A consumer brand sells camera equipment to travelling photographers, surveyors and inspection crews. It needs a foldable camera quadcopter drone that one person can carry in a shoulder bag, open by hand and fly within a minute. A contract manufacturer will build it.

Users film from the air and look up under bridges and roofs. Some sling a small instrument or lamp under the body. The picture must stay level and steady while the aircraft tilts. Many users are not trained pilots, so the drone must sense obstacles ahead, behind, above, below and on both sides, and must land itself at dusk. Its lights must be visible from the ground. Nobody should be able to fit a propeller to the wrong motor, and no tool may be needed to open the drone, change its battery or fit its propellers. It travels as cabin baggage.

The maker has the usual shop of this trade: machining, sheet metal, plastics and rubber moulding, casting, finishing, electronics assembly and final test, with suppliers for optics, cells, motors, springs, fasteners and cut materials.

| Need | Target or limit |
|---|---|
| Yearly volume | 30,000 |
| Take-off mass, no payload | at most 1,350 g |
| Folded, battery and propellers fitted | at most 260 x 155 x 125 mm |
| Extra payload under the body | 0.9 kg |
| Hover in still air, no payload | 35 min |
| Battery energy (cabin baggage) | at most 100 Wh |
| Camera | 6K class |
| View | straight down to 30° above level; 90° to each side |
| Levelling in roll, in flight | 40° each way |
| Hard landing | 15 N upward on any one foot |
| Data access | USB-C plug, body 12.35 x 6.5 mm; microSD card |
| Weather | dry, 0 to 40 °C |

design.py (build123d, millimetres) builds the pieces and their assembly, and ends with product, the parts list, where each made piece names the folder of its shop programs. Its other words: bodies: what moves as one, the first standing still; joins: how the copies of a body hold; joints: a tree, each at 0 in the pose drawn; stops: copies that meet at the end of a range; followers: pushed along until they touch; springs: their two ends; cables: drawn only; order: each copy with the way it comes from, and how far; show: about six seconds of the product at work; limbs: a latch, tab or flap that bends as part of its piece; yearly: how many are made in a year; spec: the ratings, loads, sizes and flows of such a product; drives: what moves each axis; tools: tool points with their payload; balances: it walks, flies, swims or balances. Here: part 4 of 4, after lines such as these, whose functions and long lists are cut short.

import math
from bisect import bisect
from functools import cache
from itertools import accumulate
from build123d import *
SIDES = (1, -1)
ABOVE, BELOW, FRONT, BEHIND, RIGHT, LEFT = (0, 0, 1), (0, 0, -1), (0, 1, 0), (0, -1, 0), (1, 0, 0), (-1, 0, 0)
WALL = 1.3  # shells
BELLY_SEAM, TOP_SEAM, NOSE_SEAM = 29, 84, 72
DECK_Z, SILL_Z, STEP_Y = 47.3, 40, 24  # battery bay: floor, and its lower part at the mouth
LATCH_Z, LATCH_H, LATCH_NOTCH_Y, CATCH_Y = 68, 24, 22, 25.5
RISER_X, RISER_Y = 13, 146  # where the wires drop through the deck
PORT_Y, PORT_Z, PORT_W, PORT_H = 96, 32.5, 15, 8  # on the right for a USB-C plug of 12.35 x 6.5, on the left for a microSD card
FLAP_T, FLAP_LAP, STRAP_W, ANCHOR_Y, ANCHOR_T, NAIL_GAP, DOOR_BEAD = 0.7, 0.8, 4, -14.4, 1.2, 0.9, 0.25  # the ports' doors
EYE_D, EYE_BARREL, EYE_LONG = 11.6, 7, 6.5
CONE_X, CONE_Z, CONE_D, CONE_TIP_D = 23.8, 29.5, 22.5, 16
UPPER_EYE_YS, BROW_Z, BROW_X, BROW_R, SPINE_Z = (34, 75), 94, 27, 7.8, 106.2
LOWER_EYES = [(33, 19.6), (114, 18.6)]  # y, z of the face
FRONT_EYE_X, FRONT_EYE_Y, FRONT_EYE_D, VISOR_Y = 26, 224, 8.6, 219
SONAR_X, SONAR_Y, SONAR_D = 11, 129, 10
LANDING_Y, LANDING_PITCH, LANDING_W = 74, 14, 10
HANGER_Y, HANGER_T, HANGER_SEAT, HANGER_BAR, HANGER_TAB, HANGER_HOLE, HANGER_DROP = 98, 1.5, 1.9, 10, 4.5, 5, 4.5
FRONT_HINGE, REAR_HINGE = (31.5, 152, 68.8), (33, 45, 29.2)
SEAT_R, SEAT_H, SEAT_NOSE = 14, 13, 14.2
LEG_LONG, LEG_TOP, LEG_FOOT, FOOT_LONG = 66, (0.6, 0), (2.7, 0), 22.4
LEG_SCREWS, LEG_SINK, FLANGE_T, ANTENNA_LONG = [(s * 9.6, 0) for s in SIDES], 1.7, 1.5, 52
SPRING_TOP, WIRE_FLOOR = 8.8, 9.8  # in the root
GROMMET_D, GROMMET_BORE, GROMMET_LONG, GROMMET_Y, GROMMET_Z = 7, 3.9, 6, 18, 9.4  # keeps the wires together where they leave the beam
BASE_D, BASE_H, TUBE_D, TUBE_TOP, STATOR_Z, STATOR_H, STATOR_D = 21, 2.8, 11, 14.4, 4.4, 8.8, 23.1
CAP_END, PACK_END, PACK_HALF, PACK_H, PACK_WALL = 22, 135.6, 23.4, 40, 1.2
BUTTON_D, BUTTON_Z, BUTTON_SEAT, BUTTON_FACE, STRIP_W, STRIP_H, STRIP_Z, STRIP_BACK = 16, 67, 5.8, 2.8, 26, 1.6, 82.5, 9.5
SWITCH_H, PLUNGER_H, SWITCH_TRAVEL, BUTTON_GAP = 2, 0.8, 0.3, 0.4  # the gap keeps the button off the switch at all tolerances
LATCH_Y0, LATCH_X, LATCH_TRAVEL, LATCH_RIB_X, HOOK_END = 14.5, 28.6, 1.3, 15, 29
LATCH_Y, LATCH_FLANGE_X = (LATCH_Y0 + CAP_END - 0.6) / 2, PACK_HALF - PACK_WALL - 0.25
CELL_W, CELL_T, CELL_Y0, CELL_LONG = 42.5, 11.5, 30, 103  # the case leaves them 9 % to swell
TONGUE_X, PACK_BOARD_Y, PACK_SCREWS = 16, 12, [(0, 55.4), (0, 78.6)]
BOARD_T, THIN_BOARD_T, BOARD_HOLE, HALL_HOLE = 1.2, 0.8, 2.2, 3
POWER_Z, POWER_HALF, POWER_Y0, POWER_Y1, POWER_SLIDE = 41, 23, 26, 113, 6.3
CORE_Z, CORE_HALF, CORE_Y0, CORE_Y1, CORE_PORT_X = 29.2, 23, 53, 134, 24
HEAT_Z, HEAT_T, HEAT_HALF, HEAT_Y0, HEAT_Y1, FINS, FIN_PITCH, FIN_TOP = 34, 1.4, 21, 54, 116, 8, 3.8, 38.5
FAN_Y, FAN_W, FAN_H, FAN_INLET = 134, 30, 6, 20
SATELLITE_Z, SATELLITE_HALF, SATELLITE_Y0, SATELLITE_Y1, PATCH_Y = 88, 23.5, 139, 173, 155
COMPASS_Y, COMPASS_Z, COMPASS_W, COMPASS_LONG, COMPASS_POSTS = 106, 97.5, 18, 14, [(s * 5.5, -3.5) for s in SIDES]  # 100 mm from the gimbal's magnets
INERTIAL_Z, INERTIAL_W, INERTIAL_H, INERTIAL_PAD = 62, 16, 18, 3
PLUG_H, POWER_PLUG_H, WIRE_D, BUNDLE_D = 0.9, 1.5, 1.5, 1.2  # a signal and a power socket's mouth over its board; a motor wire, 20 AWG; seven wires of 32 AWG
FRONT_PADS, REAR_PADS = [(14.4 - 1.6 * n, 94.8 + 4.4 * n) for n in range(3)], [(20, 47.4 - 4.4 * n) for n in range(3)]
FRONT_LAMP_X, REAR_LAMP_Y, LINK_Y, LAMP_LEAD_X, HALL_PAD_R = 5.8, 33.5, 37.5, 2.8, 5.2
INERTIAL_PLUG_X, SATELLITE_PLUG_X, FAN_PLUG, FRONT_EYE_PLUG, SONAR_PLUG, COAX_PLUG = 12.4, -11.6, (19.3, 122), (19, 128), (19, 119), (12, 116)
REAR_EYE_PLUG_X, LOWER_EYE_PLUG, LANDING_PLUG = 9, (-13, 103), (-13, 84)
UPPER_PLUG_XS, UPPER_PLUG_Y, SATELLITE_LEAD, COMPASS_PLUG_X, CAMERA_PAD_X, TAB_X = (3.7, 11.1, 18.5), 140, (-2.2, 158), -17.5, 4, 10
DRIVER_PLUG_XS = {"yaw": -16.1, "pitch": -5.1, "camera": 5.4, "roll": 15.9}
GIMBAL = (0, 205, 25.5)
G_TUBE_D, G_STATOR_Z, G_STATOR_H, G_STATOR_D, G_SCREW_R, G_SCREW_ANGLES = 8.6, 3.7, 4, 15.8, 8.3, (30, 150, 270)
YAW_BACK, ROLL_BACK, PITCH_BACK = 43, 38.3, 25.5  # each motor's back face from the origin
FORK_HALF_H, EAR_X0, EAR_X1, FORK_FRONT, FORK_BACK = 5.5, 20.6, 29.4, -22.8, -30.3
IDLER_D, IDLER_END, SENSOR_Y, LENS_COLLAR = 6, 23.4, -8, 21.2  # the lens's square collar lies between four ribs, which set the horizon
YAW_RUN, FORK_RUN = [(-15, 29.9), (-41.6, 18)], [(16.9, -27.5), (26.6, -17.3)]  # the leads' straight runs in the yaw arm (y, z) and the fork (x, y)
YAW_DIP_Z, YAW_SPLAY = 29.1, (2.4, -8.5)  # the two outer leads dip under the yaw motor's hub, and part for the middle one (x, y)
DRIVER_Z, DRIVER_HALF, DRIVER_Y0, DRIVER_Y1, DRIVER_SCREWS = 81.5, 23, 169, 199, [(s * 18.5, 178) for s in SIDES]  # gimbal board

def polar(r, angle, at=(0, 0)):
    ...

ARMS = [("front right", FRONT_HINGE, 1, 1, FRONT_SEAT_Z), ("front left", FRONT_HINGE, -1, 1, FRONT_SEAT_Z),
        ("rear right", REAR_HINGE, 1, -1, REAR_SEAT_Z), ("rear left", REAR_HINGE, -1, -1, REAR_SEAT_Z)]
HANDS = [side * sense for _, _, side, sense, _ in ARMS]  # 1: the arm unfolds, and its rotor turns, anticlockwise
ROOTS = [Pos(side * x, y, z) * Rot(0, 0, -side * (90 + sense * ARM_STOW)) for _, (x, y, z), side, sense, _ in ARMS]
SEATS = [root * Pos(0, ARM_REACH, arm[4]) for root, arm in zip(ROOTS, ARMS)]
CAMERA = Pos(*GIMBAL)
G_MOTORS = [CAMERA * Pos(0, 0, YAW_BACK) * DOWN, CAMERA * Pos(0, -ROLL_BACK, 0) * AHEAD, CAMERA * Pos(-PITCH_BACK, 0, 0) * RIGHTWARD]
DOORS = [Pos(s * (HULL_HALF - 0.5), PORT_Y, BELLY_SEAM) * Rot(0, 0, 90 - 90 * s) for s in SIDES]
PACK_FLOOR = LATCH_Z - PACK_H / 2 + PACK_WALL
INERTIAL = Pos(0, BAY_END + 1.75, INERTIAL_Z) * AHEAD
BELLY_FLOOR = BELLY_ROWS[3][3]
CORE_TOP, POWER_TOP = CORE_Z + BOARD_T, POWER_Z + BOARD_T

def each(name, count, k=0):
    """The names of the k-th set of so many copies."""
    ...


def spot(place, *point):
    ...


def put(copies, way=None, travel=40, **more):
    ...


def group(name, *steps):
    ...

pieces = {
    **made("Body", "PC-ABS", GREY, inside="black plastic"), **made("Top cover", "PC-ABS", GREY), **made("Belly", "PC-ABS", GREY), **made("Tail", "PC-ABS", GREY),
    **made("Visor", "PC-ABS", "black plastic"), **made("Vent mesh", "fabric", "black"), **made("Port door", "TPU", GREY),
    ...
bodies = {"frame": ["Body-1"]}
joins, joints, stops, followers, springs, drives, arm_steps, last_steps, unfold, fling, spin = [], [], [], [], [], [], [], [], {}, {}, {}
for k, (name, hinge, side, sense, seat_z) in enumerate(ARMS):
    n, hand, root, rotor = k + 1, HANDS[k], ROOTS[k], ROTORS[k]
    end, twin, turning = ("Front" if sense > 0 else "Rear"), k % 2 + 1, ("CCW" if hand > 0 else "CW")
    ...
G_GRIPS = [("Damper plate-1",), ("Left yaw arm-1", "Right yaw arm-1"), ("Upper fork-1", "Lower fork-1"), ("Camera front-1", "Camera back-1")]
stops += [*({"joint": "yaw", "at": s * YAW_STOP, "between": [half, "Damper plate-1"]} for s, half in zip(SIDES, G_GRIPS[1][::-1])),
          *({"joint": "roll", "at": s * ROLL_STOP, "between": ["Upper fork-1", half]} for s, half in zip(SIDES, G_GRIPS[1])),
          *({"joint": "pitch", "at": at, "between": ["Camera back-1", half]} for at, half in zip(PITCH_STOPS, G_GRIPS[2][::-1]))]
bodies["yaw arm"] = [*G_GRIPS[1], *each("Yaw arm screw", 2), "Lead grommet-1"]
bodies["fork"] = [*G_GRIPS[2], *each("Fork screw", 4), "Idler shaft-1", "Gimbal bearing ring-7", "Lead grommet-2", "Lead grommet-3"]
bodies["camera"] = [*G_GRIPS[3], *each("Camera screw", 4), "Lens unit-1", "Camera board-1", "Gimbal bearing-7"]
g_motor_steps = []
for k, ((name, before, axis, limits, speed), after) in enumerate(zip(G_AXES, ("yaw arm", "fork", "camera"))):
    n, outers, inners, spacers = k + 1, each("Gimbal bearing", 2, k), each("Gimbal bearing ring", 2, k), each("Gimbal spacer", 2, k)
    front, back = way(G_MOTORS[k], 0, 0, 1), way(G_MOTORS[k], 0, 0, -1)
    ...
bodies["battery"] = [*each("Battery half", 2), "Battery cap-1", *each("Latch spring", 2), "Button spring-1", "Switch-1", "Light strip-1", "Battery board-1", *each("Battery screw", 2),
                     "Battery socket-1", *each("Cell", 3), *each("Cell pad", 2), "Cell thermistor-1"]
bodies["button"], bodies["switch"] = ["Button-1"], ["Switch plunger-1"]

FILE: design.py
joints += [{"name": "battery", "type": "slide", "on": "frame", "moves": "battery", "at": [0, CAP_END, LATCH_Z], "axis": [0, -1, 0], "range": [0, PACK_END],
            "comes_out": True, "after": {"right latch": LATCH_TRAVEL, "left latch": LATCH_TRAVEL}, "holds_by": ["Latch-1", "Body-1"]},
           {"name": "button", "type": "slide", "on": "battery", "moves": "button", "at": [0, BUTTON_SEAT, BUTTON_Z], "axis": [0, 1, 0], "range": [0, BUTTON_GAP + SWITCH_TRAVEL]},
           {"name": "switch", "type": "slide", "on": "battery", "moves": "switch", "at": [0, PACK_BOARD_Y, BUTTON_Z], "axis": [0, 1, 0], "range": [0, SWITCH_TRAVEL]}]
followers.append({"joint": "switch", "between": ["Switch plunger-1", "Button-1"], "toward": -1})
springs.append({"copy": "Button spring-1", "from": ["button", [0, BUTTON_FACE + WALL, BUTTON_Z]], "to": ["battery", [0, PACK_BOARD_Y - SWITCH_H, BUTTON_Z]]})
for n, (name, s) in enumerate(zip(("right latch", "left latch"), SIDES), 1):
    bodies[name] = [f"Latch-{n}"]
    joints.append({"name": name, "type": "slide", "on": "battery", "moves": name, "at": [s * PACK_HALF, LATCH_Y, LATCH_Z], "axis": [-s, 0, 0], "range": [0, LATCH_TRAVEL]})
    springs.append({"copy": f"Latch spring-{n}", "from": ["battery", [s * LATCH_RIB_X, LATCH_Y, LATCH_Z]], "to": [name, [s * (LATCH_X - PACK_WALL), LATCH_Y, LATCH_Z]]})
STRAP_BEND = -PORT_W / 2 - FLAP_LAP - 2
limbs = [{"name": name, "of": f"Port door-{n}", "box": [[-3, STRAP_BEND, -3], [3, PORT_W, 2 * PORT_H]], "at": spot(door, FLAP_T / 2, STRAP_BEND, STRAP_W / 2), "axis": [0, 0, -1],
          "range": [0, 120], "after": unfold} for n, (name, door) in enumerate(zip(("USB door", "card door"), DOORS), 1)]

# Screws in metal carry a thread-locking patch; hinge pins, clips and cams are greased.
# The cells are taped, the thermal pads hold by their own tack, and the battery's seams are welded on energy directors
EYE_HOSTS = ["Tail-1"] * 2 + ["Belly-1"] * 2 + ["Top cover-1"] * 6
joins += [["Top cover-1", "Body-1", "snap"], ["Tail-1", "Body-1", "glue"], ["Visor-1", "Body-1", "glue"], ["Vent mesh-1", "Tail-1", "glue"],
          *([f"Vision camera-{n}", host, "glue"] for n, host in enumerate(EYE_HOSTS, 1)), *([copy, "Visor-1", "glue"] for copy in each("Front vision camera", 2)),
          *([copy, "Belly-1", "glue"] for copy in (*each("Sonar", 2), "Landing lamp-1", "Load eye-1")),
          ["Contact block-1", "Power board-1", "solder"], *([copy, "Core board-1", "solder"] for copy in (*each("Processor", 2), "Radio shield-1", "USB socket-1", "Card socket-1")),
          *([f"Thermal pad-{n}", "Heat plate-1", "glue"] for n in (1, 2)), ["Inertial pad-1", "Body-1", "glue"], ["Bay pad-1", "Body-1", "glue"],
          ["Compass board-1", "Top cover-1", "glue"], ["Inertial board-1", "Inertial pad-1", "glue"],
          ["Patch antenna-1", "Satellite board-1", "solder"], ["Battery half-1", "Battery half-2", "weld"], *([copy, "Battery cap-1", "weld"] for copy in each("Battery half", 2)),
          ["Cell-1", "Battery half-2", "glue"], ["Cell-2", "Cell-1", "glue"], ["Cell-3", "Cell-2", "glue"], *([copy, "Cell-3", "glue"] for copy in each("Cell pad", 2)),
          ["Cell thermistor-1", "Cell-2", "glue"], ["Switch-1", "Battery board-1", "solder"], ["Battery socket-1", "Battery board-1", "solder"], ["Light strip-1", "Battery cap-1", "glue"],
          *([copy, plate, "snap"] for copy in each("Damper", 4) for plate in ("Gimbal frame-1", "Damper plate-1")),
          *([half, "Idler shaft-1", "glue"] for half in G_GRIPS[2]), *([half, "Gimbal bearing-7", "glue"] for half in G_GRIPS[3]),
          ["Lead grommet-1", "Left yaw arm-1", "glue"], ["Lead grommet-2", "Upper fork-1", "glue"], ["Lead grommet-3", "Upper fork-1", "glue"],
          ["Lens unit-1", "Camera front-1", "glue"], ["Camera board-1", "Lens unit-1", "solder"]]

order = [
    put("Body-1"), put(each("Hinge insert", 2, 1), BELOW), {"put": ["Bay pad-1"], "path": [[0, -3, 0], [0, 0, 40]]},
    group("inertial", put("Inertial pad-1"), put("Inertial board-1", FRONT)), {"put": ["@inertial"], "path": [[0, 3, 0], [0, 0, 50]]},
    group("tail", put("Tail-1"), put("Vent mesh-1", FRONT), put(each("Vision camera", 2), BEHIND)), put("@tail", BEHIND),
    group("visor", put("Visor-1"), put(each("Front vision camera", 2), FRONT)), put("@visor", FRONT),
    group("gimbal mount", put("Gimbal frame-1"), put(each("Damper", 4), BELOW), put("Damper plate-1", BELOW)), put("@gimbal mount", ABOVE),
    group("gimbal", put("Camera front-1"), group("sensor", put("Lens unit-1"), put("Camera board-1", BEHIND)), put("@sensor", BEHIND),
          g_motor_steps[2], put("@pitch motor", BEHIND), put(["Gimbal bearing-7", "Gimbal bearing ring-7"], BEHIND), put("Idler shaft-1", RIGHT), put("Camera back-1", BEHIND),
          put(each("Camera screw", 4), BEHIND), put("Upper fork-1", BEHIND, turn={"at": list(GIMBAL), "axis": [1, 0, 0], "angle": 90}), g_motor_steps[1], put("@roll motor", BELOW),
          put(["Lead grommet-2", "Lead grommet-3"], BELOW), put("Lower fork-1", BELOW), put(each("Fork screw", 4), BELOW), put("Left yaw arm-1", LEFT), g_motor_steps[0], put("@yaw motor", RIGHT),
          put("Lead grommet-1", RIGHT), put("Right yaw arm-1", RIGHT), put(each("Yaw arm screw", 2), RIGHT)),
    put("@gimbal", BELOW, 80), put(each("Yaw motor screw", 3), ABOVE), put("Gimbal board-1", ABOVE), put(each("Gimbal board screw", 2), ABOVE),
    *arm_steps[:2], put("@front right arm", ABOVE, 110), put("@front left arm", ABOVE, 110),
    group("top", put("Top cover-1"), put(each("Hinge insert", 2), BELOW), put(each("Vision camera", 2, 2), ABOVE), put(each("Vision camera", 2, 3), RIGHT),
          put(each("Vision camera", 2, 4), LEFT), put("Compass board-1", BELOW), group("satellite", put("Satellite board-1"), put("Patch antenna-1", ABOVE)), put("@satellite", BELOW),
          put(each("Satellite screw", 2), BELOW)),
    put("@top", ABOVE, 60), put(each("Hinge screw", 2), BELOW, 70),
    *({"put": each("Nose screw", 2, k), "path": [[0, 0, -25], [s * 20, 0, 0], [0, 0, -55]]} for k, s in enumerate(SIDES)),  # the gimbal is turned aside for the driver
    *arm_steps[2:], put("@rear right arm", BELOW, 80), put("@rear left arm", BELOW, 80),
    group("power", put("Power board-1"), put("Contact block-1", ABOVE)), {"put": ["@power"], "path": [[0, POWER_SLIDE, 0], [0, 0, -50]]},
    group("cooling", put("Heat plate-1"), put("Fan-1", ABOVE), put(each("Fan screw", 2), ABOVE), put(each("Thermal pad", 2), BELOW)),
    group("core", put("Core board-1"), put(each("Processor", 2), ABOVE), put(["USB socket-1", "Card socket-1"], ABOVE), put("Radio shield-1", BELOW), put("@cooling", ABOVE)), put("@core", BELOW, 50), put(each("Stack screw", 4), BELOW),
    put(each("Port door", 2), BELOW),
    group("belly", put("Belly-1"), put(each("Vision camera", 2, 1), BELOW), put(each("Sonar", 2), ABOVE), put("Landing lamp-1", ABOVE), put("Load eye-1", ABOVE)),
    put("@belly", BELOW), put(each("Hinge screw", 2, 1), BELOW), put(each("Belly screw", 2), BELOW),
    group("battery", put("Battery half-2"), *(put(copy, ABOVE) for copy in each("Cell", 3)), put(each("Cell pad", 2), ABOVE), put("Cell thermistor-1", BEHIND),
          group("battery cap", put("Battery cap-1"), put("Light strip-1", BEHIND), put("Button-1", FRONT), put("Button spring-1", FRONT),
                group("battery board", put("Battery board-1"), put(["Switch-1", "Switch plunger-1"], BEHIND), put("Battery socket-1", FRONT)),
                put("@battery board", FRONT), put(each("Battery screw", 2), FRONT),
                *(step for n, side in ((1, LEFT), (2, RIGHT)) for step in (group(f"latch {n}", put(f"Latch-{n}"), put(f"Latch spring-{n}", side)), put(f"@latch {n}", FRONT)))),
          put("@battery cap", ABOVE, 60), put("Battery half-1", ABOVE)),
    put("@battery", BEHIND, 140), *last_steps,
]


def on(body, place, *points):
    """Corners of a cable's way, given in the place's coordinates as (x, y, z) or (x, y, z, bend radius)."""
    return [(body, (place * Pos(*p[:3])).position, p[3] if len(p) > 3 else 0) for p in points]


def fixed(*points):
    return on("frame", Location(), *points)


def cable(d, colour, corners):
    """Straight from corner to corner, and round each in an arc of three diameters at least."""
    through = [(corners[0][0], corners[0][1], (corners[1][1] - corners[0][1]).normalized())]
    for (_, a, _), (body, b, r), (_, c, _) in zip(corners, corners[1:], corners[2:]):
        u, v, r = (b - a).normalized(), (c - b).normalized(), max(r, 3 * d)
        half = math.radians(u.get_angle(v)) / 2
        middle = [(b + (v - u).normalized() * (r / math.cos(half) - r), (u + v).normalized())] if half > 0.5 else []
        for point, heading in ((b - u * r * math.tan(half), u), *middle, (b + v * r * math.tan(half), v)):
            if (point - through[-1][1]).length > 0.3:
                through.append((body, point, heading))
    through.append((corners[-1][0], corners[-1][1], (corners[-1][1] - corners[-2][1]).normalized()))
    return {"d": d, "finish": f"{colour} rubber", "through": [[body, [round(v, 2) for v in p], [round(v, 3) for v in h]] for body, p, h in through]}


def round_hinge(hand, r, z, across, up):
    """Through the grommet and round the hinge's tube at the radius r, in the arm's coordinates: the fold bends the wire round the tube."""
    x = 5.3 - r
    return [*((hand * across, y, GROMMET_Z + up) for y in (GROMMET_Y + GROMMET_LONG + 2, GROMMET_Y - 2)),
            (hand * x, (r - x * math.cos(math.radians(140))) / math.sin(math.radians(140)), z), (-hand * r * math.tan(math.radians(65)), -r, z, r)]


# Each wire's place in the bundle: radius and height round the hinge, and offsets in the grommet
PHASE_LAYS = [(5.5, WIRE_FLOOR + 0.8, -0.6, -0.8), (4.5, WIRE_FLOOR + 1.95, 0.8, 0), (5.5, WIRE_FLOOR + 3.1, -0.6, 0.8)]
LAMP_LAY, COAX_LAY, LAMP_X, COAX_X = (3.55, WIRE_FLOOR + 3.1, 0.8, 1.3), (3.55, WIRE_FLOOR + 0.6, 0.8, -1.3), 7.4, 4.5
UNDER_DECK, DROP_Y, UNDER_PAD, UNDER_POWER = DECK_Z - 3, RISER_Y + 6, POWER_Z - WIRE_D / 2, POWER_Z - PLUG_H
OVER_CORE, UNDER_CORE, OVER_DRIVER, UNDER_SATELLITE = CORE_TOP + PLUG_H, CORE_Z - PLUG_H, DRIVER_Z + BOARD_T + POWER_PLUG_H, SATELLITE_Z - PLUG_H
FLEX = "#b9772b"
cables = []

for k, (name, (_, hinge_y, hinge_z), side, sense, seat_z) in enumerate(ARMS):
    hand, link = HANDS[k], f"{name} arm"
    in_arm = lambda lay, *start: on(link, SEATS[k], *((hand * x, y, z) for x, y, z in start)) + on(link, ROOTS[k], *round_hinge(hand, *lay))
    inboard = lambda lay, x: (side * x, hinge_y + sense * (lay[0] - (FRONT_HINGE[0] - x) * 0.09), hinge_z + lay[1])
    under_board = lambda x, z: [(side * x, DROP_Y, UNDER_DECK), (side * x, POWER_Y1 + 6.6, UNDER_DECK), (side * x, POWER_Y1 + 1.6, z)]
    for n, (colour, lay, (x, y)) in enumerate(zip(("black", "white", "#8a8d92"), PHASE_LAYS, FRONT_PADS if sense > 0 else REAR_PADS[::-1])):
        across = (0, 1.55, -1.55)[n]
        way_in = [inboard(lay, x), *under_board(x, UNDER_PAD)] if sense > 0 else [(side * 24.5, hinge_y - 5.4 + 1.4 * n, UNDER_PAD)]
        cables.append(cable(WIRE_D, colour, in_arm(lay, (across, -8.6, STATOR_Z - 1.2), (across, -8.6, -6.5)) + fixed(*way_in, (side * x, y, UNDER_PAD))))
    way_in = ([inboard(LAMP_LAY, LAMP_X), *under_board(LAMP_X, UNDER_POWER)[:2], (side * FRONT_LAMP_X, POWER_Y1 + 2, UNDER_POWER), (side * FRONT_LAMP_X, POWER_Y1 - 1, UNDER_POWER)]
              if sense > 0 else [(side * 28, hinge_y - 3.4, POWER_TOP + 1.5), (side * 25.5, REAR_LAMP_Y, UNDER_POWER), (side * (POWER_HALF - 1), REAR_LAMP_Y, UNDER_POWER)])
    cables.append(cable(0.8, "red", in_arm(LAMP_LAY, (-LAMP_LEAD_X, SEAT_NOSE - 2.5, -SEAT_H / 2), (-LAMP_LEAD_X, -SEAT_R, -SEAT_H / 2)) + fixed(*way_in)))
    if sense > 0:
        cables.append(cable(0.8, "#6d7076", in_arm(COAX_LAY, (*LEG_FOOT, 1.8 + ANTENNA_LONG - LEG_LONG - SEAT_H), (*LEG_FOOT, -8.5))
                            + fixed(inboard(COAX_LAY, COAX_X), (side * COAX_X, DROP_Y, CORE_Z - 2.5), (side * 7.6, CORE_Y1 + 4, CORE_Z - 2.5), (side * 7.6, SONAR_Y, CORE_Z - 2.5),
                                    (side * 10, SONAR_Y - 4.5, CORE_Z - 2.3), (side * COAX_PLUG[0], COAX_PLUG[1], CORE_Z - 1.7))))

# Down the riser to the sockets under the core board's front edge: inertial board, gimbal board, satellite board, front vision cameras
to_core = lambda x, plug_x, z=UNDER_CORE: [(x, DROP_Y, z), (plug_x, CORE_Y1 + 4, z), (plug_x, CORE_Y1 - 1, z)]
inertial_y, (lead_x, lead_y), link_z = INERTIAL.position.Y + INERTIAL_PAD + THIN_BOARD_T + PLUG_H, SATELLITE_LEAD, (POWER_Z - POWER_PLUG_H, CORE_TOP + POWER_PLUG_H)
(_, rear_z), (front_y, front_z), fan_z = *LOWER_EYES, HEAT_Z + HEAT_T + FAN_H / 2
cables += [cable(0.5, FLEX, fixed((0, inertial_y, INERTIAL_Z - INERTIAL_H / 2 + 1), (0, inertial_y, DECK_Z + 3), (-lead_x, DROP_Y, DECK_Z + 1.5), *to_core(-lead_x, INERTIAL_PLUG_X))),
           *(cable(1, colour, fixed((x, DRIVER_Y0 + 1, OVER_DRIVER), (x, DROP_Y, OVER_DRIVER), *to_core(x, x, CORE_Z - POWER_PLUG_H)[::2])) for colour, x in (("red", 0.55), ("black", -0.55))),
           *(cable(0.5, colour, fixed((lead_x + x, lead_y, UNDER_SATELLITE), (lead_x + x, DROP_Y, UNDER_SATELLITE), *to_core(lead_x + x, SATELLITE_PLUG_X + x))) for colour, x in (("red", 0.4), ("black", -0.4))),
           cable(0.5, FLEX, fixed((0, COMPASS_Y + COMPASS_LONG / 2 - 1, COMPASS_Z - PLUG_H), (0, PACK_END - 7, COMPASS_Z - PLUG_H), (COMPASS_PLUG_X, PACK_END, BROW_Z),
                                  (COMPASS_PLUG_X, UPPER_PLUG_Y - 2, SATELLITE_Z + BOARD_T + PLUG_H), (COMPASS_PLUG_X, UPPER_PLUG_Y, SATELLITE_Z + BOARD_T + PLUG_H))),
           cable(0.8, "red", fixed((FAN_W / 2, FAN_Y - 3, fan_z), (FAN_PLUG[0], FAN_Y - 3, fan_z), (FAN_PLUG[0], FAN_PLUG[1] + 4, OVER_CORE), (*FAN_PLUG, OVER_CORE))),
           cable(0.8, "black", fixed((0, LINK_Y, link_z[0]), (0, LINK_Y + 6, link_z[0]), (0, LINK_Y + 6, link_z[1]), (0, CORE_Y0 + 1, link_z[1]))),
           cable(0.8, "red", fixed((-LANDING_W / 2 - 1, LANDING_Y, BELLY_FLOOR + 3), (LANDING_PLUG[0], LANDING_Y, BELLY_FLOOR + 4), (LANDING_PLUG[0], LANDING_PLUG[1] - 4, UNDER_CORE), (*LANDING_PLUG, UNDER_CORE))),
           cable(0.5, FLEX, fixed((0, LOWER_EYES[0][0], rear_z + EYE_LONG), (0, LOWER_EYES[0][0], UNDER_CORE), (0, CORE_Y0 + 1, UNDER_CORE))),
           cable(0.5, FLEX, fixed((-EYE_BARREL / 2, front_y, front_z + EYE_LONG - 0.8), (-9, front_y - 2, front_z + EYE_LONG - 0.8), (LOWER_EYE_PLUG[0], LOWER_EYE_PLUG[1] + 3, UNDER_CORE), (*LOWER_EYE_PLUG, UNDER_CORE))),
           cable(0.6, "black", on("battery", Pos(0, 0, PACK_FLOOR + 1.5 * CELL_T), (0, CELL_Y0 - 0.8, 0), (0, PACK_BOARD_Y + BOARD_T, 0)))]
for s, y, side_x in zip(SIDES, UPPER_EYE_YS, UPPER_PLUG_XS[1:]):
    to_satellite = lambda x: [(x, PACK_END - 5.6, BROW_Z), (x, PACK_END + 2.7, UNDER_SATELLITE), (x, UPPER_PLUG_Y, UNDER_SATELLITE)]
    cables += [cable(0.5, FLEX, fixed((s * FRONT_EYE_X, FRONT_EYE_Y - EYE_LONG, NOSE_SEAM), (s * FRONT_EYE_X, 213, NOSE_SEAM), (s * 22.5, 208, NOSE_SEAM), (s * 22.5, 162, NOSE_SEAM),
                                      (s * 16.4, DROP_Y, NOSE_SEAM), (s * 16.4, DROP_Y, UNDER_CORE), (s * 16.4, CORE_Y1 + 3.5, UNDER_CORE), (s * FRONT_EYE_PLUG[0], CORE_Y1, UNDER_CORE),
                                      (s * FRONT_EYE_PLUG[0], FRONT_EYE_PLUG[1], UNDER_CORE))),
               cable(0.5, FLEX, fixed((s * CONE_X, 1.4 + EYE_LONG, CONE_Z), (s * CONE_X, 13, CONE_Z), (s * REAR_EYE_PLUG_X, 46, UNDER_CORE), (s * REAR_EYE_PLUG_X, CORE_Y0 + 1, UNDER_CORE))),
               cable(0.6, "black", fixed((s * (SONAR_X + 1.5), SONAR_Y - 4, BELLY_FLOOR + 6.5), (s * (SONAR_X + 1.5), SONAR_Y - 4, UNDER_CORE), (s * SONAR_PLUG[0], SONAR_PLUG[1] + 2.5, UNDER_CORE),
                                         (s * SONAR_PLUG[0], SONAR_PLUG[1], UNDER_CORE))),
               cable(0.5, FLEX, fixed((0, y, SPINE_Z - EYE_LONG), (0, y, BROW_Z), (s * UPPER_PLUG_XS[0], y + 12, BROW_Z), *to_satellite(s * UPPER_PLUG_XS[0]))),
               *(cable(0.5, FLEX, fixed((t * (BROW_X - EYE_LONG), y, BROW_Z), (t * side_x, y, BROW_Z), *to_satellite(t * side_x))) for t in SIDES),
               *(cable(2.8, "red" if (s > 0) != (n == 1) else "black", on("battery", Pos(s * TAB_X, 0, PACK_FLOOR + (n + 0.5) * CELL_T), (0, CELL_Y0 - 1.5, 0), (0, PACK_BOARD_Y + BOARD_T, 0))) for n in range(3))]


def from_driver(plug, ahead, x, y):
    """From a socket on the gimbal board, so far ahead, to a point over the yaw motor."""
    return fixed(*((DRIVER_PLUG_XS[plug], DRIVER_Y1 + dy, OVER_DRIVER) for dy in (-1, ahead)), (x, GIMBAL[1] + y, OVER_DRIVER))


def through_yaw(plug, s):
    """Down the yaw motor's hollow shaft, where the three bundles lie in a triangle, and side by side along the yaw arm. s: right, middle or left."""
    (y0, z0), (y1, z1), (x, y) = *YAW_RUN, polar(0.6 * BUNDLE_D, 90 - 120 * s)
    turn = [(x, y, YAW_DIP_Z), (s * YAW_SPLAY[0], YAW_SPLAY[1], z0)] if s else [(x, y, z0 - y / 2)]
    return from_driver(plug, 1 if s else 6.7, x, y) + on("yaw arm", CAMERA, *turn, (s * 1.25, y0, z0), (s * 1.25, y1, z1, 5.5))


def along_fork(s):
    return on("yaw arm", CAMERA, (s * 0.62, YAW_RUN[1][0], 0)) + on("fork", CAMERA, (s * 0.62, FORK_FRONT, 0), (s * 10.5, -27.3, 0), *((s * u, v, 0) for u, v in FORK_RUN))


hall_back = THIN_BOARD_T + BUNDLE_D / 2
cables += [cable(BUNDLE_D, "black", through_yaw("camera", 1) + along_fork(1) + on("fork", CAMERA, (FORK_RUN[1][0], 0, 0))
                 + on("camera", CAMERA, (12.6, 0, 0), (12.6, -12.6, 0), (CAMERA_PAD_X, SENSOR_Y - hall_back, 0))),
           cable(BUNDLE_D, "#8a8d92", through_yaw("pitch", -1) + along_fork(-1) + on("fork", CAMERA, (-PITCH_BACK - hall_back, -HALL_PAD_R, 0))),
           cable(BUNDLE_D, "white", through_yaw("roll", 0) + on("yaw arm", CAMERA, (0, YAW_RUN[1][0] + 0.6, 11), (0, -ROLL_BACK - hall_back, HALL_PAD_R))),
           cable(BUNDLE_D, "red", from_driver("yaw", 4, 0, HALL_PAD_R) + on("frame", CAMERA, (0, HALL_PAD_R, YAW_BACK + THIN_BOARD_T))),
           *(cable(0.35, FLEX, on(link, motor, (0, HALL_PAD_R, -1), (0, G_SCREW_R - 0.7, -1), (0, G_SCREW_R - 0.7, G_STATOR_Z - 0.5))) for link, motor in zip(("frame", "yaw arm", "fork"), G_MOTORS))]

product = {
    "name": "EVO II 6K V3 folding camera quadcopter",
    "yearly": 30000,
    "pieces": pieces, "bodies": bodies, "joins": joins, "joints": joints, "stops": stops, "followers": followers, "springs": springs, "limbs": limbs, "drives": drives,
    # Rails: BAT 11.55 V, 12 A in hover, 27 A with the full payload and 54 A at most, from the three cells through the battery board's 60 A fuse, its switches in the plus line
    #   and the 60 A blade contacts to the power board; the pack's shunt reports the current to the flight controller. From there, fused at 4 A, over four 1 A contacts a pole
    #   to the core board; from there, fused at 2.5 A, over three 1 A contacts a pole to the gimbal board. 5 V, 3.3 V and 1.8 V come from converters on the boards that use them.
    # Rotor motors (4): a three-phase bridge each on the power board, BAT, 13 A peak; three soldered silicone wires through the arm and round its hinge.
    # Arm lamps (4): switched 5 V on the power board; a plugged lead each. A lamp's red and green emitters share one switch
    # Landing lamp and fan: BAT, fused at 0.5 A and switched on the core board. Sonar: its driver and its amplifier on the core board. A plugged lead each.
    # Yaw, roll and pitch motors with their Hall sensors: a driver each on the gimbal board, BAT, 0.6 A peak; a bundle of seven wires each, with 1 A contacts.
    # The gimbal's bundles are threaded through the shafts by their bare ends, and then soldered to the Hall boards and the camera board.
    # Vision cameras (12): front, rear and lower ones to a socket each on the core board; upper and side ones to a socket each on the satellite board, and on in its lead.
    # Inertial board: its own SPI lead to the core board. Compass: a lead to the satellite board. Antennas (2): coaxial leads from the legs to the core board's radio.
    # Cell thermistor: a soldered lead to the battery board. Stop: the battery's button, held for 3 s, opens the switches and cuts every rail.
    # A flat lead is drawn by its thickness, and no lead with its plug or with the 40 mm of slack that lets a shell or a board be lifted to plug it
    "cables": cables, "order": order,
    "balances": True,
    "tools": [{"on": "Load eye-1", "at": [0, HANGER_Y, round(BELLY_FLOOR - HANGER_DROP - HANGER_HOLE / 2, 2)], "payload_kg": 0.9}],
    # The width is 119 mm over the folded motors, and more over the loose blades. The loads: one rotor's full thrust, a hard landing, the payload.
    "spec": {"grams": 1191, "size": [229, None, 110], "volts": 11.55, "watts": 140, "run_hours": 0.58,
             "loads": [{"on": "Motor base-1", "newtons": 7, "way": list(ABOVE)}, {"on": "Right leg-1", "newtons": 15, "way": list(ABOVE)}, {"on": "Load eye-1", "newtons": 9, "way": list(BELOW)}]},
    "show": [{"move": {name: angle for name, angle in unfold.items() if "front" in name}, "seconds": 0.9},
             {"move": {name: angle for name, angle in unfold.items() if "rear" in name}, "seconds": 0.9},
             {"move": fling, "seconds": 0.5},
             *({"move": {**{name: n * turn for name, turn in spin.items()}, **aim}, "seconds": 1, "steady": True, "light": True}
               for n, aim in enumerate(({"pitch": -90}, {"pitch": 20, "yaw": 60}, {"pitch": 0, "yaw": -60, "roll": 25}, {"yaw": 0, "roll": 0}), 1))],
}
